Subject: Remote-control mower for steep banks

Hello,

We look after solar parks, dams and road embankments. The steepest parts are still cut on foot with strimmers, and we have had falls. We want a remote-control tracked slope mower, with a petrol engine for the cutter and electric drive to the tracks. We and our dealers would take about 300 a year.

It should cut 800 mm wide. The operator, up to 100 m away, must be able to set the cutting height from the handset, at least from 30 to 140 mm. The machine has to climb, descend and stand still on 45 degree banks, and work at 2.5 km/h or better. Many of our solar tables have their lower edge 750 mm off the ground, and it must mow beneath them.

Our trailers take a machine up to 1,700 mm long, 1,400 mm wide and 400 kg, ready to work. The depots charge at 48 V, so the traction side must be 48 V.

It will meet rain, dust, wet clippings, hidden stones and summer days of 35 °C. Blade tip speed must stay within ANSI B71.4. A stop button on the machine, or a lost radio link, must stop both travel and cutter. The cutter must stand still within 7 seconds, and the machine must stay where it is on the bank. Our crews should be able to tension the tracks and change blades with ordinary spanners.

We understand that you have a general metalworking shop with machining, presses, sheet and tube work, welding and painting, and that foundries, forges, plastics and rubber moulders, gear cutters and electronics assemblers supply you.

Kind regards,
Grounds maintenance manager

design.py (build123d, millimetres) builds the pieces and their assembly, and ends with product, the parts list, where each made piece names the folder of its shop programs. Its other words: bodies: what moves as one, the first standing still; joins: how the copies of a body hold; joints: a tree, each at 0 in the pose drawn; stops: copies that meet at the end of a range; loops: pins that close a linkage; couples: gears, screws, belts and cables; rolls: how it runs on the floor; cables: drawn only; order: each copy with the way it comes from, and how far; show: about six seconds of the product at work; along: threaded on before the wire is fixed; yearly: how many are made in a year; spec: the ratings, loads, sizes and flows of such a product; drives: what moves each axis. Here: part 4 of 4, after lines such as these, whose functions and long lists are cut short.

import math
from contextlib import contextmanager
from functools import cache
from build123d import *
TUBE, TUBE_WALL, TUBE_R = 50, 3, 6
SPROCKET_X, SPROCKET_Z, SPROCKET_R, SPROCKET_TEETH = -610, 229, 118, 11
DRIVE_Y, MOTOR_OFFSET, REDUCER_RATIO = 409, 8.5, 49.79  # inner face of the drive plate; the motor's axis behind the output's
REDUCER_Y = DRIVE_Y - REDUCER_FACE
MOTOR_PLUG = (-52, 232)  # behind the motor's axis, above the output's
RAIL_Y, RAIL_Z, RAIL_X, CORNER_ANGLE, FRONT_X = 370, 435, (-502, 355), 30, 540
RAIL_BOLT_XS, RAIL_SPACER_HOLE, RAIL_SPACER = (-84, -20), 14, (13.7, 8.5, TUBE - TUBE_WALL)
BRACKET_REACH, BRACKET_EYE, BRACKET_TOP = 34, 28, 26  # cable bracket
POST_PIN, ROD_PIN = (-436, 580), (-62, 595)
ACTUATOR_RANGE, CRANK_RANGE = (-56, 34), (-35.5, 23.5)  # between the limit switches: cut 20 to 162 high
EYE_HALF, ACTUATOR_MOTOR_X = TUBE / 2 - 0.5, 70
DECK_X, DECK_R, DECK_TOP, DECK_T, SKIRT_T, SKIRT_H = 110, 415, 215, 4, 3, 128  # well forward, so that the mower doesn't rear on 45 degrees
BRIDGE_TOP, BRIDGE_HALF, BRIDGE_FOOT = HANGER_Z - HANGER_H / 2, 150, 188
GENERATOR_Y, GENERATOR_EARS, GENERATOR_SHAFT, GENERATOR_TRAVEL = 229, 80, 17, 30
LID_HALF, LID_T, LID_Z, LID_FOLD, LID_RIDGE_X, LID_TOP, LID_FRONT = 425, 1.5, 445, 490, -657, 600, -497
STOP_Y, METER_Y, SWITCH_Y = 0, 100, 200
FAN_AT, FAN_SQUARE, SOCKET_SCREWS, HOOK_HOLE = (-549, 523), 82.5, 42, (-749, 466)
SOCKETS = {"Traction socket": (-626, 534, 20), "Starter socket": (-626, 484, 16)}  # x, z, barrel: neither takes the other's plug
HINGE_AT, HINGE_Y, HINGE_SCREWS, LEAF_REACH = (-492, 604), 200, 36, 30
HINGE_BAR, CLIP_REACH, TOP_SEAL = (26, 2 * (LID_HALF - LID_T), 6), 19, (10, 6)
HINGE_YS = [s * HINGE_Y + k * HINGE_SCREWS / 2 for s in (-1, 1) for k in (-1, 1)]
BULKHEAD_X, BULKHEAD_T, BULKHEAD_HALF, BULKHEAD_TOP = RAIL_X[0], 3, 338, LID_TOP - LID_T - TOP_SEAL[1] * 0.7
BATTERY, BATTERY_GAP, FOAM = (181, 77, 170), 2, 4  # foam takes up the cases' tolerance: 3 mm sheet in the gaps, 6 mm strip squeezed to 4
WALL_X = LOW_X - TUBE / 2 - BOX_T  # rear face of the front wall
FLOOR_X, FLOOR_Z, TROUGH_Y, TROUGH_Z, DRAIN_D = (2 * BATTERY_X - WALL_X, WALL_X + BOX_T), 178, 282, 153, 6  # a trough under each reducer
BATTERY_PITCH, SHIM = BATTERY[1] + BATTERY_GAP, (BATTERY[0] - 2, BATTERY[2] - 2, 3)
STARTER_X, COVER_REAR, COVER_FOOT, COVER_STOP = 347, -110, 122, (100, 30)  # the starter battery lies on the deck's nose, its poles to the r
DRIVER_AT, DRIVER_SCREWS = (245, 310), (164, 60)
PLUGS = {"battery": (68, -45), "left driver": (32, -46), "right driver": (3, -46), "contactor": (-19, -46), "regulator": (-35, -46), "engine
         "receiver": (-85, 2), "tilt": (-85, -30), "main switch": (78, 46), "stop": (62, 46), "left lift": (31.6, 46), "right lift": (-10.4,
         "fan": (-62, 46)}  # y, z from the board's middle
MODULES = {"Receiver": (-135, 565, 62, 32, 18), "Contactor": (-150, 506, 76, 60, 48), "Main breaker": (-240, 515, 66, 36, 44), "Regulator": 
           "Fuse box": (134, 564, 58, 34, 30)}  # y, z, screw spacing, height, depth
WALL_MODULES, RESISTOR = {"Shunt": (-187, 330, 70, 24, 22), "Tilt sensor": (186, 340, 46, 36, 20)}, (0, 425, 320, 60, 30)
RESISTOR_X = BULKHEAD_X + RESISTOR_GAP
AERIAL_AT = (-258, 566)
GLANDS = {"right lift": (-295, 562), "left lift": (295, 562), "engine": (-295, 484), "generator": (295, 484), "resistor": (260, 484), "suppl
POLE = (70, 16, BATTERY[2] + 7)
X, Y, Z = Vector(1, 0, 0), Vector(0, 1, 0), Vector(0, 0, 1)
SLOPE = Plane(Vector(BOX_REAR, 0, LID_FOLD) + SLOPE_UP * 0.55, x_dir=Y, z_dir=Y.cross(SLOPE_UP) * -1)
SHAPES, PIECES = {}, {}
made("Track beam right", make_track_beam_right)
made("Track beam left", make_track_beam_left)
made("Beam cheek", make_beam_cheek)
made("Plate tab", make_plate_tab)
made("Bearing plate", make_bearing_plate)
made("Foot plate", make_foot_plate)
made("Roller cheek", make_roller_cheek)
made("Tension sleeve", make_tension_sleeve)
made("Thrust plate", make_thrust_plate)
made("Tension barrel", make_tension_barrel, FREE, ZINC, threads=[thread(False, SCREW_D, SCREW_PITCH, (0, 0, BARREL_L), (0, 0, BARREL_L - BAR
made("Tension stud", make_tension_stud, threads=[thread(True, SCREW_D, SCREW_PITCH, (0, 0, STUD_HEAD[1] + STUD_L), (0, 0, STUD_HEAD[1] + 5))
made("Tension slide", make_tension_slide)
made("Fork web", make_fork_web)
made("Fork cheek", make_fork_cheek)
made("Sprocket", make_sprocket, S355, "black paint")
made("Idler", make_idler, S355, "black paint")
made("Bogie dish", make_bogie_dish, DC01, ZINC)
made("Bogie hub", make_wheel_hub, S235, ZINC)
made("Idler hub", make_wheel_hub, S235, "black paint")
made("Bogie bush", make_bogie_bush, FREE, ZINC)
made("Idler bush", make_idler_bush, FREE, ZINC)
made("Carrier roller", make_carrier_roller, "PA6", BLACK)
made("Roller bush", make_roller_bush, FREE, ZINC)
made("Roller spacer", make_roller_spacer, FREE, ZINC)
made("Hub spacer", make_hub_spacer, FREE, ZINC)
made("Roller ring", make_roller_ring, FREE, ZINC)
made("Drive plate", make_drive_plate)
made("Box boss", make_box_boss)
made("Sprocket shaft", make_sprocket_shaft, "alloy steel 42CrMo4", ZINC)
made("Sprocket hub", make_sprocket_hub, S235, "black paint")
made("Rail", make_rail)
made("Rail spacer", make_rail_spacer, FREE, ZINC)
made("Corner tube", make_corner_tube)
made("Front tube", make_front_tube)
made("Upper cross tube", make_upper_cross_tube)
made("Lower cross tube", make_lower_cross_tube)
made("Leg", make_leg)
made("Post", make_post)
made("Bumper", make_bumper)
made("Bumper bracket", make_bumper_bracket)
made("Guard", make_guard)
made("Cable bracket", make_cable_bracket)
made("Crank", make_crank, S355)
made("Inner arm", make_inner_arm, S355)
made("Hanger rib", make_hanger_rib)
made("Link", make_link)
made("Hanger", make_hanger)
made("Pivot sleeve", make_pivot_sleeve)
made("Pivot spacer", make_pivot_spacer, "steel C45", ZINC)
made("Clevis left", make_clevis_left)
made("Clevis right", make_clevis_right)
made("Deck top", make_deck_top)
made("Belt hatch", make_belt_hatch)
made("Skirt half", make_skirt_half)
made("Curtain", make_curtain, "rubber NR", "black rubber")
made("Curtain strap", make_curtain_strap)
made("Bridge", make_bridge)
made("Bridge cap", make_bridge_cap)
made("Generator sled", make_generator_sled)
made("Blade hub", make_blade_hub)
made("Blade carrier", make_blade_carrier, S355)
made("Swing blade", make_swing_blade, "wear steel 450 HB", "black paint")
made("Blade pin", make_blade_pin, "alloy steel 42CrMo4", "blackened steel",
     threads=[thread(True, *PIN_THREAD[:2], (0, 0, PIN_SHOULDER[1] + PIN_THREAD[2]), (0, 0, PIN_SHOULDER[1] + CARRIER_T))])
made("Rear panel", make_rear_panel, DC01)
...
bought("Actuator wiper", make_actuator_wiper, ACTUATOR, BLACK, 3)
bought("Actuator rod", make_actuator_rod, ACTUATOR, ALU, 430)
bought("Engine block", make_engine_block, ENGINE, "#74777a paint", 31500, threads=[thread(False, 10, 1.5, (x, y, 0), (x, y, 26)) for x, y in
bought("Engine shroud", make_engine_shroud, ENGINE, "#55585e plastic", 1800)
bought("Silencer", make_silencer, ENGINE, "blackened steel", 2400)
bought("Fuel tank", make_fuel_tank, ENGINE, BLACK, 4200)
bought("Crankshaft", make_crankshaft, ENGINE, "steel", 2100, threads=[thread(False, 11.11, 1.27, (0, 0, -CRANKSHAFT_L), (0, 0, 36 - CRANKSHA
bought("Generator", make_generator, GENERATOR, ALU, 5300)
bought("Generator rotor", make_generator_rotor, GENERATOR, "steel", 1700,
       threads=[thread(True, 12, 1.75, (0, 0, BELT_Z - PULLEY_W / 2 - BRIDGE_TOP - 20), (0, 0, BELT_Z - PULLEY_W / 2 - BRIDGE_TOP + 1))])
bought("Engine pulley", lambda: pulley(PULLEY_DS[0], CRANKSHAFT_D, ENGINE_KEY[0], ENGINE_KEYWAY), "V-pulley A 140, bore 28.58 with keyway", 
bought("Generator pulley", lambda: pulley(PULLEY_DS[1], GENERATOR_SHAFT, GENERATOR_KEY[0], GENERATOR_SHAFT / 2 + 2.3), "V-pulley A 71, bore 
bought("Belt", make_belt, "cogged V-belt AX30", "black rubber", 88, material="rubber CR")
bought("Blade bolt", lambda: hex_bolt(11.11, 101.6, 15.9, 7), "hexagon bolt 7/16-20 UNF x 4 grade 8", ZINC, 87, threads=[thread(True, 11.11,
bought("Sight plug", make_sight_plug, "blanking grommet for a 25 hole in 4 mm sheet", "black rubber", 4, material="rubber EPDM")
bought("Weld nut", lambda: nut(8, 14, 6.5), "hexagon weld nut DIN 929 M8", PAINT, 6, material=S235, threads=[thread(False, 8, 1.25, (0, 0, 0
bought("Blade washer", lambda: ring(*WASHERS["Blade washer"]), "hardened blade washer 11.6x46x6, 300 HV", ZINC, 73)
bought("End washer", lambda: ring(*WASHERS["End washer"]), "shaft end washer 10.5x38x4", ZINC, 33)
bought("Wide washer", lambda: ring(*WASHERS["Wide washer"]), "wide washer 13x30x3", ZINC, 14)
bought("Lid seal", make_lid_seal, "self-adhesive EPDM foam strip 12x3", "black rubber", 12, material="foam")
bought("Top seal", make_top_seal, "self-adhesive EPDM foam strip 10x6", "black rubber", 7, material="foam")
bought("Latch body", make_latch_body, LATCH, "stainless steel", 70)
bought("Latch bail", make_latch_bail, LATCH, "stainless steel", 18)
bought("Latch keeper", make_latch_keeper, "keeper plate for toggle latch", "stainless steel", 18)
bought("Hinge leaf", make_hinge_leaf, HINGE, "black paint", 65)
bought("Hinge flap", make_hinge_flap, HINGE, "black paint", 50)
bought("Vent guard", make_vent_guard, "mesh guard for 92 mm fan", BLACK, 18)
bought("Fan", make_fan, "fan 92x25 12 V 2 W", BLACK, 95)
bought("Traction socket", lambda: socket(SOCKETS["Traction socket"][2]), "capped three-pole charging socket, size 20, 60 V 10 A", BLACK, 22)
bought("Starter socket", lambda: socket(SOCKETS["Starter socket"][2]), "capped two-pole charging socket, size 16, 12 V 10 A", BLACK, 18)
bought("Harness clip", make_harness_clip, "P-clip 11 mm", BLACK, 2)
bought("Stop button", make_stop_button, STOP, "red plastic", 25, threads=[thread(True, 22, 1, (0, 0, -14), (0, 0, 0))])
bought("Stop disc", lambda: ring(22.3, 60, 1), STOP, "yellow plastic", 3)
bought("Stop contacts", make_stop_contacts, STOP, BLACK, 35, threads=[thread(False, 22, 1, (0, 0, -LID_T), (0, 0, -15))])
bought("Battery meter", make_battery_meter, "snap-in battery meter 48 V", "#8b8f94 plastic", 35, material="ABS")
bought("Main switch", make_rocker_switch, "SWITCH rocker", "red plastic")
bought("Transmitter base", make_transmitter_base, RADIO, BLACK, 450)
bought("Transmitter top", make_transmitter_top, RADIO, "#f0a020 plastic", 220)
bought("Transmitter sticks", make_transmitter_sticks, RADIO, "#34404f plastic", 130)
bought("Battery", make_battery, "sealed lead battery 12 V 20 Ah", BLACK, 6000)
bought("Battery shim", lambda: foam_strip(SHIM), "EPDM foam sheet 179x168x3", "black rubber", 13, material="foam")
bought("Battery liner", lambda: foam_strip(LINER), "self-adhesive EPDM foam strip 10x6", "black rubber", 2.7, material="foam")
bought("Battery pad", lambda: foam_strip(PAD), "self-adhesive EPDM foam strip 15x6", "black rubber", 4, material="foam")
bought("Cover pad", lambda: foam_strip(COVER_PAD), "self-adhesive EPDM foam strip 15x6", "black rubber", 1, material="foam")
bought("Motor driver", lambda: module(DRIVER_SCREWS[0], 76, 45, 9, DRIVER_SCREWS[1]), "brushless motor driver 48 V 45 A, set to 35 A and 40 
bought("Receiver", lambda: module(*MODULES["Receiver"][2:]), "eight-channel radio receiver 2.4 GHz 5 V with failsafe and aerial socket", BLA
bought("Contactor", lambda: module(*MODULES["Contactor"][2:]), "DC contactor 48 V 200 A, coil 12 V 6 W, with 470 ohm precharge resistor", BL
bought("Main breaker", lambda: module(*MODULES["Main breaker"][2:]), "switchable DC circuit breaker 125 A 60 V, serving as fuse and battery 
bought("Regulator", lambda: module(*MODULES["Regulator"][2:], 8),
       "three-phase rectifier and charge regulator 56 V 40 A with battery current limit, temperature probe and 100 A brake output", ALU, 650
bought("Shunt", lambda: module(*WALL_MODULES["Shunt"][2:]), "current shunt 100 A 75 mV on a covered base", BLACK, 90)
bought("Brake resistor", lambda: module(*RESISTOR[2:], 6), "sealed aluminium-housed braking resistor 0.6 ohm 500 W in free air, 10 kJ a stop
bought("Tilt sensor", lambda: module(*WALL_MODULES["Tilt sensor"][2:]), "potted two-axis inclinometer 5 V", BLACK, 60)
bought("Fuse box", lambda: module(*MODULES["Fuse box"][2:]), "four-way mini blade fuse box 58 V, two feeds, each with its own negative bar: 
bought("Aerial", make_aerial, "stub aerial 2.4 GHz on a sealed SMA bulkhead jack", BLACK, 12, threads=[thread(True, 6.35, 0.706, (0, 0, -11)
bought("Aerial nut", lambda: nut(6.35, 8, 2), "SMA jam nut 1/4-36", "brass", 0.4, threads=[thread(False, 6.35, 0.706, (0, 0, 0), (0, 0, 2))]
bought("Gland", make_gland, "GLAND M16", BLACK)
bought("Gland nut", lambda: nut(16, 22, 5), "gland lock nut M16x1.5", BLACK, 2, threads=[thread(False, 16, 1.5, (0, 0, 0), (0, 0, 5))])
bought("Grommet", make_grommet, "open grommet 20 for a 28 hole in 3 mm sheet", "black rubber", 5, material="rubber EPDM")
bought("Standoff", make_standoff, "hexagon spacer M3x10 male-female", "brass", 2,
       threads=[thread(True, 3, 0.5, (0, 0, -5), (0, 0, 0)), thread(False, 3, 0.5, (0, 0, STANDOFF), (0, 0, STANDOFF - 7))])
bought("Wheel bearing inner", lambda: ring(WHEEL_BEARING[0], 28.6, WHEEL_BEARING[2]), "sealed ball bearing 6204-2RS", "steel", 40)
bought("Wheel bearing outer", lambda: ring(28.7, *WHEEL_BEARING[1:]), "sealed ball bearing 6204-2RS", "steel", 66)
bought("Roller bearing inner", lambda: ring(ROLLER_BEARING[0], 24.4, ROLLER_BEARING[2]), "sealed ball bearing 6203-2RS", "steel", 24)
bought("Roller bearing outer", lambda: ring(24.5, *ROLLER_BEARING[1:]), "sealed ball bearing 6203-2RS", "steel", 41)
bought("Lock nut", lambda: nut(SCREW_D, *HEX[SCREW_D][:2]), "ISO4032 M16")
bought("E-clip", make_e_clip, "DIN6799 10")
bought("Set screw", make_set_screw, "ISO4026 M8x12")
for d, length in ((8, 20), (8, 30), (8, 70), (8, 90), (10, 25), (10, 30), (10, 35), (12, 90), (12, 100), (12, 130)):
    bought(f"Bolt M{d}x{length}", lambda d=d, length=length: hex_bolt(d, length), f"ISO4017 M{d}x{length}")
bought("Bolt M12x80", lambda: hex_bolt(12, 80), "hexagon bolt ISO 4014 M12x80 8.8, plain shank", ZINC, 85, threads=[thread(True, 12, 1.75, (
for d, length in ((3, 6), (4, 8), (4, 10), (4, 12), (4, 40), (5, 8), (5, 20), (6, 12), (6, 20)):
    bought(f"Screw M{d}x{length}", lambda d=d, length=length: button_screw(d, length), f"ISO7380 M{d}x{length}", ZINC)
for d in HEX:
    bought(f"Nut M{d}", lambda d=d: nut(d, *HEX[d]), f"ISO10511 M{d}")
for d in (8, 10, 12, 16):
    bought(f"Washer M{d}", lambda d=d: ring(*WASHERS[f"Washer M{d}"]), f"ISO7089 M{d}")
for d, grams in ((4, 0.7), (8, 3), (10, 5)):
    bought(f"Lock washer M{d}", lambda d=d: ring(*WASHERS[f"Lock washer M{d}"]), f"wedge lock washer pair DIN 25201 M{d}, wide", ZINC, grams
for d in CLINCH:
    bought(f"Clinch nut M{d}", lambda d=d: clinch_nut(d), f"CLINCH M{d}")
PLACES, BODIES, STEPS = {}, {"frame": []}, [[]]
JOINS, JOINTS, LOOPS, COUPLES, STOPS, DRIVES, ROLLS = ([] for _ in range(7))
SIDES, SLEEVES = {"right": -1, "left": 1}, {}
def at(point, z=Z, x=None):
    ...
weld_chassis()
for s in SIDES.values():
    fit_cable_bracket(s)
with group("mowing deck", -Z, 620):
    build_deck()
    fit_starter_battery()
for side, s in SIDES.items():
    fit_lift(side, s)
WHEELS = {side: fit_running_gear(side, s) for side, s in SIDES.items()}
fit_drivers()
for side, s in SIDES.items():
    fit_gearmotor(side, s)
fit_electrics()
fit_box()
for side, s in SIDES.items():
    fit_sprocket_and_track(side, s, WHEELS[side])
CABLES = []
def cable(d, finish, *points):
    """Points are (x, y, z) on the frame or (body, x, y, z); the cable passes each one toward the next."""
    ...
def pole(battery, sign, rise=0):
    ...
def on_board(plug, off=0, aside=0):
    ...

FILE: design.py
def on_module(name, y, z, off=0):
    return BULKHEAD_X - MODULES[name][4] - off, MODULES[name][0] + y, MODULES[name][1] + z


def on_wall(name, z, off=0):
    return WALL_X - WALL_MODULES[name][4] - off, WALL_MODULES[name][0], WALL_MODULES[name][1] + z


def on_driver(s, y, z, off=0):
    return WALL_X - 45 - off, s * (DRIVER_AT[0] + y), DRIVER_AT[1] + z


def on_deck(x, y, z):
    """From the crankshaft's axis and the bridge's top."""
    return "deck", DECK_X + x, y, BRIDGE_TOP + z


def through_gland(name):
    return [(BULKHEAD_X + x, *GLANDS[name]) for x in (-22, -6, 30, 42)]


def under_slope(y, depth):
    return "lid", *(SLOPE.location * Pos(y, 0, -depth)).position


def through_clip(s, x, z):
    """Inward through the clip beside a hinge."""
    return [("lid", HINGE_AT[0] - LEAF_REACH - CLIP_REACH + x, s * (HINGE_YS[2] + y), LID_TOP - LID_T - HINGE_BAR[2] - 7 + z) for y in (20, 7, -7, -15)]


RED, DARK = "red rubber", "black rubber"
for k in (1, 2, 3):
    cable(7, RED, pole(k, 1), (pole(k, 1)[0], (k - 2) * BATTERY_PITCH, pole(k, 1, 22)[2]), pole(k + 1, -1))
cable(7, RED, pole(4, 1), pole(4, 1, 30), (-680, 60, 440), (-640, -120, 490), (-612, -225, 520), on_module("Main breaker", -15, 0, 25), on_module("Main breaker", -15, 0))
cable(7, RED, on_module("Main breaker", 15, 0), on_module("Main breaker", 22, -8, 24), on_module("Contactor", -42, -6, 24), on_module("Contactor", -18, 0))
cable(7, DARK, pole(1, -1), pole(1, -1, 25), (-660, -175, 385), on_wall("Shunt", 22, 40), on_wall("Shunt", 20))
for side, s in SIDES.items():
    cable(7, RED, on_module("Contactor", 18, s * 12), on_module("Contactor", 18, s * 12, 30), (-612, -95 + s * 60, 455), (-612, s * 215, 410), on_driver(s, -24, 62, 28), on_driver(s, -24, 62))
    across = [(-585, -178, 345), (-585, -150, 385), (-585, 150, 385), (-600, 195, 365)] if s > 0 else []
    cable(7, DARK, on_wall("Shunt", -20), on_wall("Shunt", -16 + 4 * s, 30), *across, on_driver(s, -24, 36, 28), on_driver(s, -24, 36))
    plug = SPROCKET_X - MOTOR_OFFSET + MOTOR_PLUG[0], s * (REDUCER_Y - 20), SPROCKET_Z + MOTOR_PLUG[1]
    cable(13, DARK, on_driver(s, 20, 50), on_driver(s, 16, 56, 40), (-658, s * 252, 410), (plug[0], s * 282, plug[2] - 7), plug)
    cable(5, DARK, on_board(f"{side} driver"), on_board(f"{side} driver", 35), (-572, s * 70, 450), (-572, s * 225, 425), on_driver(s, 0, 80, 20), on_driver(s, 0, 66))
    rear = at((POST_PIN[0], s * RAIL_Y, POST_PIN[1]), (ROD_PIN[0] - POST_PIN[0], 0, ROD_PIN[1] - POST_PIN[1]), Y * -s) * Pos(ACTUATOR_MOTOR_X, 0, 45)
    cable(7, DARK, on_board(f"{side} lift"), on_board(f"{side} lift", 30), (-565, s * 120, 568), (-560, s * 262, 562), *through_gland(f"{side} lift"),
          (-425, s * 298, 572), (f"{side} actuator", *rear.position))

# Below its grommet each of the deck's leads hangs in a loop, rearward and inward, which is still slack at the lowest cut
EYE_X, EYE_Y = sum(RAIL_BOLT_XS) / 2, RAIL_Y - TUBE / 2 - BRACKET_REACH
cable(9, DARK, on_board("engine"), on_board("engine", 35), (-585, -120, 545), (-590, -260, 545), (-556, -293, 492), *through_gland("engine"), (-360, -300, 458),
      (-180, -302, 458), (-95, -306, 486), (EYE_X, -EYE_Y, 474), (EYE_X, -EYE_Y, 440), on_deck(-215, -290, 85), on_deck(-215, -240, 62), on_deck(-155, -215, 62), on_deck(-65, -200, 72),
      on_deck(-25, -198, 105), on_deck(-25, -198, 140))
cable(9, DARK, on_module("Regulator", 40, -12), (-575, 235, 500), (-556, 290, 490), *through_gland("generator"), (-360, 302, 458), (-180, 304, 458), (-95, 306, 486),
      (EYE_X, EYE_Y + 4, 474), (EYE_X, EYE_Y + 4, 440), on_deck(-210, 302, 75), on_deck(-215, 258, 48), on_deck(-165, 232, 75), on_deck(-95, GENERATOR_Y, 138), on_deck(-45, GENERATOR_Y, 138))
cable(8, DARK, on_module("Fuse box", 17, -8), on_module("Fuse box", 24, -8, 30), (-572, 230, 540), (-556, 288, 524), *through_gland("supply"), (-360, 294, 472), (-180, 294, 470), (-95, 298, 496),
      (EYE_X, EYE_Y - 5, 476), (EYE_X, EYE_Y - 5, 440), on_deck(-225, 270, 98), on_deck(-235, 212, 75), on_deck(-180, 185, 92), on_deck(-110, 180, 125), on_deck(-98, 143, 125))
cable(9, DARK, on_module("Regulator", 10, -26), (-558, 180, 479), (-594, 202, 480), (-594, 240, 482), (-560, 259, 484), *through_gland("resistor"), (-422, 245, 468), (RESISTOR_X + 15, 205, 435),
      (RESISTOR_X + 15, RESISTOR[2] / 2 + 10, RESISTOR[1]), (RESISTOR_X + 15, RESISTOR[2] / 2 - 7, RESISTOR[1]))
cable(7, RED, on_module("Regulator", -34, 12), on_module("Regulator", -44, 12, 45), (-622, 30, 500), (-628, -90, 505), (-600, -205, 532), on_module("Main breaker", 15, 8, 24), on_module("Main breaker", 15, 8))
cable(7, DARK, on_module("Regulator", -34, -12), on_module("Regulator", -44, -12, 45), (-596, 60, 410), (-596, -150, 398), (-596, -184, 350), on_wall("Shunt", -26, 30), on_wall("Shunt", -24))
cable(4, DARK, on_module("Regulator", -10, -26), on_module("Regulator", -14, -30, 22), (-564, 110, 400), (-564, -150, 380), on_wall("Shunt", 6, 18), on_wall("Shunt", 0))  # sense
cable(3, DARK, on_module("Regulator", 0, -26), on_module("Regulator", 0, -30, 26), (-580, 110, 420), (-575, 50, 372), (-575, BATTERY_PITCH / 2, FLOOR_Z + BATTERY[2]))  # temperature probe
cable(3, DARK, on_module("Regulator", -24, -26), on_module("Regulator", -30, -26, 18), (-556, 40, 470), on_board("regulator", 30), on_board("regulator"))
cable(4, DARK, on_wall("Tilt sensor", 0), on_wall("Tilt sensor", 10, 20), (-575, 175, 410), (-580, -50, 470), on_board("tilt", 32), on_board("tilt"))
for sign, finish in ((1, RED), (-1, DARK)):
    rear, level = STARTER_X + BATTERY[2] / 2 - POLE[2], DECK_TOP + BATTERY[1] / 2 + sign * POLE[1] - BRIDGE_TOP
    cable(7, finish, on_deck(rear, POLE[0], level), on_deck(rear - 30, POLE[0] + 4, level), on_deck(185, 118 + 5 * sign, 2), on_deck(140, 134 + 5 * sign, 12), on_deck(10, 140 + 5 * sign, 14),
          on_deck(-30, 150 + 5 * sign, 70), on_deck(-70, 170, 100 + 5 * sign), on_deck(-88, 143, 100 + 5 * sign))
    cable(4, finish, on_module("Regulator", -18 + 5 * sign, 22), on_module("Regulator", -22 + 5 * sign, 28, 18), on_module("Fuse box", -12 + 5 * sign, -14, 24), on_module("Fuse box", -14 + 5 * sign, -8))
    cable(4, finish, on_module("Fuse box", 6 * sign, 10), on_module("Fuse box", 6 * sign, 10, 22), (-575, 92 + 4 * sign, 525), on_board("battery", 35, sign * 3.6), on_board("battery", 0, sign * 3.6))
cable(3, DARK, on_module("Receiver", 10, 0), on_module("Receiver", 20, 0, 18), on_board("receiver", 26), on_board("receiver"))
cable(3, DARK, on_module("Receiver", -15, 0), on_module("Receiver", -25, -3, 16), (-535, -235, 560), (-528, *AERIAL_AT), (BULKHEAD_X - 8, *AERIAL_AT))
cable(3, DARK, on_module("Contactor", 25, -24), on_module("Contactor", 40, -24, 16), (-555, -70, 484), on_board("contactor", 30), on_board("contactor"))

# The lid's leads gather at two clips, and hang in a loop from there so that it can open
for (x, z, _), k in zip(SOCKETS.values(), (-1, 1)):
    cable(5, DARK, ("lid", x, 13 - LID_HALF, z), ("lid", x + 4 * k, 28 - LID_HALF, z + 20), ("lid", x + 8 + 4 * k, -388, 576), ("lid", -602 + 4 * k, -335, 584),
          ("lid", -570, -260, 580), *through_clip(-1, 2.6 * k, 0), (-590, -105, 560), (-615, -10, 545 + 4 * k), (-585, 90, 560), on_module("Fuse box", 17 * k, 10, 22), on_module("Fuse box", 17 * k, 10))
cable(3, DARK, ("lid", FAN_AT[0], LID_T + 25 - LID_HALF, FAN_AT[1]), ("lid", FAN_AT[0], -375, 535), ("lid", -548, -335, 572), ("lid", -546, -260, 583), *through_clip(-1, 0, -3.7),
      (-580, -125, 560), (-585, -70, 550), on_board("fan", 28), on_board("fan"))
for y, depth, plug, spot in ((STOP_Y, 48, "stop", (-2.2, -2.2)), (SWITCH_Y, 17, "main switch", (-2.2, 2.2))):
    cable(4.5, DARK, under_slope(y, depth), under_slope(y, depth + 20), ("lid", -635, 110 + y * 0.6, 570), ("lid", -570, 235, 584), *through_clip(1, *spot),
          (-585, 135, 560), (-600, 85, 545), (-575, PLUGS[plug][0] + 15, 566), on_board(plug, 28), on_board(plug))
cable(3, DARK, under_slope(METER_Y, 22), under_slope(METER_Y, 42), ("lid", -635, 170, 572), ("lid", -570, 235, 580), *through_clip(1, 2.2, -2.2),
      (-580, 150, 565), (-595, 135, 535), on_module("Fuse box", 0, 0, 28), on_module("Fuse box", 0, 0))

def copies(piece):
    shape = SHAPES[piece]()
    return [place * shape for place in PLACES[piece]]


if __name__ == "__main__":
    assembly = Compound(children=[
        *copies("Track beam right"),  # Track beam right
        *copies("Track beam left"),  # Track beam left
        *copies("Beam cheek"),  # Beam cheek
        *copies("Plate tab"),  # Plate tab
        *copies("Bearing plate"),  # Bearing plate
        *copies("Foot plate"),  # Foot plate
        *copies("Roller cheek"),  # Roller cheek
        *copies("Tension sleeve"),  # Tension sleeve
        *copies("Thrust plate"),  # Thrust plate
        *copies("Tension barrel"),  # Tension barrel
        *copies("Tension stud"),  # Tension stud
        *copies("Tension slide"),  # Tension slide
        *copies("Fork web"),  # Fork web
        *copies("Fork cheek"),  # Fork cheek
        *copies("Sprocket"),  # Sprocket
        *copies("Idler"),  # Idler
        *copies("Bogie dish"),  # Bogie dish
        *copies("Bogie hub"),  # Bogie hub
        *copies("Idler hub"),  # Idler hub
        *copies("Bogie bush"),  # Bogie bush
        *copies("Idler bush"),  # Idler bush
        *copies("Carrier roller"),  # Carrier roller
        *copies("Roller bush"),  # Roller bush
        *copies("Roller spacer"),  # Roller spacer
        *copies("Hub spacer"),  # Hub spacer
        *copies("Roller ring"),  # Roller ring
        *copies("Drive plate"),  # Drive plate
        *copies("Box boss"),  # Box boss
        *copies("Sprocket shaft"),  # Sprocket shaft
        *copies("Sprocket hub"),  # Sprocket hub
        *copies("Rail"),  # Rail
        *copies("Rail spacer"),  # Rail spacer
        *copies("Corner tube"),  # Corner tube
        *copies("Front tube"),  # Front tube
        *copies("Upper cross tube"),  # Upper cross tube
        *copies("Lower cross tube"),  # Lower cross tube
        *copies("Leg"),  # Leg
        *copies("Post"),  # Post
        *copies("Bumper"),  # Bumper
        *copies("Bumper bracket"),  # Bumper bracket
        *copies("Guard"),  # Guard
        *copies("Cable bracket"),  # Cable bracket
        *copies("Crank"),  # Crank
        *copies("Inner arm"),  # Inner arm
        *copies("Hanger rib"),  # Hanger rib
        *copies("Link"),  # Link
        *copies("Hanger"),  # Hanger
        *copies("Pivot sleeve"),  # Pivot sleeve
        *copies("Pivot spacer"),  # Pivot spacer
        *copies("Clevis left"),  # Clevis left
        *copies("Clevis right"),  # Clevis right
        *copies("Deck top"),  # Deck top
        *copies("Belt hatch"),  # Belt hatch
        *copies("Skirt half"),  # Skirt half
        *copies("Curtain"),  # Curtain
        *copies("Curtain strap"),  # Curtain strap
        *copies("Bridge"),  # Bridge
        *copies("Bridge cap"),  # Bridge cap
        *copies("Generator sled"),  # Generator sled
        *copies("Blade hub"),  # Blade hub
        *copies("Blade carrier"),  # Blade carrier
        *copies("Swing blade"),  # Swing blade
        *copies("Blade pin"),  # Blade pin
        *copies("Rear panel"),  # Rear panel
        *copies("Apron"),  # Apron
        *copies("Box side left"),  # Box side left
        *copies("Box side right"),  # Box side right
        *copies("Lid top"),  # Lid top
        *copies("Lid side left"),  # Lid side left
        *copies("Lid side right"),  # Lid side right
        *copies("Hinge bar"),  # Hinge bar
        *copies("Bulkhead"),  # Bulkhead
        *copies("Front wall"),  # Front wall
        *copies("Resistor bracket"),  # Resistor bracket
        *copies("Battery tray"),  # Battery tray
        *copies("Tray end"),  # Tray end
        *copies("Battery cover"),  # Battery cover
        *copies("Cover front"),  # Cover front
        *copies("Battery stop"),  # Battery stop
        *copies("Battery strap"),  # Battery strap
        *copies("Interface board"),  # Interface board
        *copies("Track"),  # Track
        *copies("Reducer housing"),  # Reducer housing
        *copies("Reducer flange"),  # Reducer flange
        *copies("Output wheel"),  # Output wheel
        *copies("Motor stator"),  # Motor stator
        *copies("Motor rotor"),  # Motor rotor
        *copies("Motor brake"),  # Motor brake
        *copies("Flange housing"),  # Flange housing
        *copies("Flange ring"),  # Flange ring
        *copies("Grease cap"),  # Grease cap
        *copies("Shaft key"),  # Shaft key
        *copies("Engine key"),  # Engine key
        *copies("Pivot bush"),  # Pivot bush
        *copies("Actuator eye"),  # Actuator eye
        *copies("Actuator housing"),  # Actuator housing
        *copies("Actuator tube"),  # Actuator tube
        *copies("Actuator wiper"),  # Actuator wiper
        *copies("Actuator rod"),  # Actuator rod
        *copies("Engine block"),  # Engine block
        *copies("Engine shroud"),  # Engine shroud
        *copies("Silencer"),  # Silencer
        *copies("Fuel tank"),  # Fuel tank
        *copies("Crankshaft"),  # Crankshaft
        *copies("Generator"),  # Generator
        *copies("Generator rotor"),  # Generator rotor
        *copies("Engine pulley"),  # Engine pulley
        *copies("Generator pulley"),  # Generator pulley
        *copies("Belt"),  # Belt
        *copies("Blade bolt"),  # Blade bolt
        *copies("Sight plug"),  # Sight plug
        *copies("Weld nut"),  # Weld nut
        *copies("Blade washer"),  # Blade washer
        *copies("End washer"),  # End washer
        *copies("Wide washer"),  # Wide washer
        *copies("Lid seal"),  # Lid seal
        *copies("Top seal"),  # Top seal
        *copies("Latch body"),  # Latch body
        *copies("Latch bail"),  # Latch bail
        *copies("Latch keeper"),  # Latch keeper
        *copies("Hinge leaf"),  # Hinge leaf
        *copies("Hinge flap"),  # Hinge flap
        *copies("Vent guard"),  # Vent guard
        *copies("Fan"),  # Fan
        *copies("Traction socket"),  # Traction socket
        *copies("Starter socket"),  # Starter socket
        *copies("Harness clip"),  # Harness clip
        *copies("Stop button"),  # Stop button
        *copies("Stop disc"),  # Stop disc
        *copies("Stop contacts"),  # Stop contacts
        *copies("Battery meter"),  # Battery meter
        *copies("Main switch"),  # Main switch
        *copies("Transmitter base"),  # Transmitter base
        *copies("Transmitter top"),  # Transmitter top
        *copies("Transmitter sticks"),  # Transmitter sticks
        *copies("Battery"),  # Battery
        *copies("Battery shim"),  # Battery shim
        *copies("Battery liner"),  # Battery liner
        *copies("Battery pad"),  # Battery pad
        *copies("Cover pad"),  # Cover pad
        *copies("Motor driver"),  # Motor driver
        *copies("Receiver"),  # Receiver
        *copies("Contactor"),  # Contactor
        *copies("Main breaker"),  # Main breaker
        *copies("Regulator"),  # Regulator
        *copies("Shunt"),  # Shunt
        *copies("Brake resistor"),  # Brake resistor
        *copies("Tilt sensor"),  # Tilt sensor
        *copies("Fuse box"),  # Fuse box
        *copies("Aerial"),  # Aerial
        *copies("Aerial nut"),  # Aerial nut
        *copies("Gland"),  # Gland
        *copies("Gland nut"),  # Gland nut
        *copies("Grommet"),  # Grommet
        *copies("Standoff"),  # Standoff
        *copies("Wheel bearing inner"),  # Wheel bearing inner
        *copies("Wheel bearing outer"),  # Wheel bearing outer
        *copies("Roller bearing inner"),  # Roller bearing inner
        *copies("Roller bearing outer"),  # Roller bearing outer
        *copies("Lock nut"),  # Lock nut
        *copies("E-clip"),  # E-clip
        *copies("Set screw"),  # Set screw
        *copies("Bolt M8x20"),  # Bolt M8x20
        *copies("Bolt M8x30"),  # Bolt M8x30
        *copies("Bolt M8x70"),  # Bolt M8x70
        *copies("Bolt M8x90"),  # Bolt M8x90
        *copies("Bolt M10x25"),  # Bolt M10x25
        *copies("Bolt M10x30"),  # Bolt M10x30
        *copies("Bolt M10x35"),  # Bolt M10x35
        *copies("Bolt M12x90"),  # Bolt M12x90
        *copies("Bolt M12x100"),  # Bolt M12x100
        *copies("Bolt M12x130"),  # Bolt M12x130
        *copies("Bolt M12x80"),  # Bolt M12x80
        *copies("Screw M3x6"),  # Screw M3x6
        *copies("Screw M4x8"),  # Screw M4x8
        *copies("Screw M4x10"),  # Screw M4x10
        *copies("Screw M4x12"),  # Screw M4x12
        *copies("Screw M4x40"),  # Screw M4x40
        *copies("Screw M5x8"),  # Screw M5x8
        *copies("Screw M5x20"),  # Screw M5x20
        *copies("Screw M6x12"),  # Screw M6x12
        *copies("Screw M6x20"),  # Screw M6x20
        *copies("Nut M4"),  # Nut M4
        *copies("Nut M5"),  # Nut M5
        *copies("Nut M6"),  # Nut M6
        *copies("Nut M8"),  # Nut M8
        *copies("Nut M10"),  # Nut M10
        *copies("Nut M12"),  # Nut M12
        *copies("Nut M16"),  # Nut M16
        *copies("Washer M8"),  # Washer M8
        *copies("Washer M10"),  # Washer M10
        *copies("Washer M12"),  # Washer M12
        *copies("Washer M16"),  # Washer M16
        *copies("Lock washer M4"),  # Lock washer M4
        *copies("Lock washer M8"),  # Lock washer M8
        *copies("Lock washer M10"),  # Lock washer M10
        *copies("Clinch nut M4"),  # Clinch nut M4
        *copies("Clinch nut M5"),  # Clinch nut M5
        *copies("Clinch nut M6"),  # Clinch nut M6
    ])

product = {
    "name": "Remote-control tracked slope mower",
    "yearly": 300,
    "pieces": PIECES,
    "bodies": BODIES,
    "joins": JOINS,
    "joints": JOINTS,
    "stops": STOPS,
    "loops": LOOPS,
    "couples": COUPLES,
    "drives": DRIVES,
    "rolls": {"along": list(X), "wheels": ROLLS},
    "cables": CABLES,
    "order": STEPS[0],
    "show": [
        {"move": {"right lift": ACTUATOR_RANGE[1]}, "seconds": 1},
        {"move": {"right lift": -50, "blade": 720}, "seconds": 1.5},
        {"move": {"roll": 600, "blade": 3600}, "seconds": 3, "steady": True},
        {"move": {"right lift": 0}, "seconds": 1},
    ],
    "spec": {"grams": 337000, "volts": 48},
}
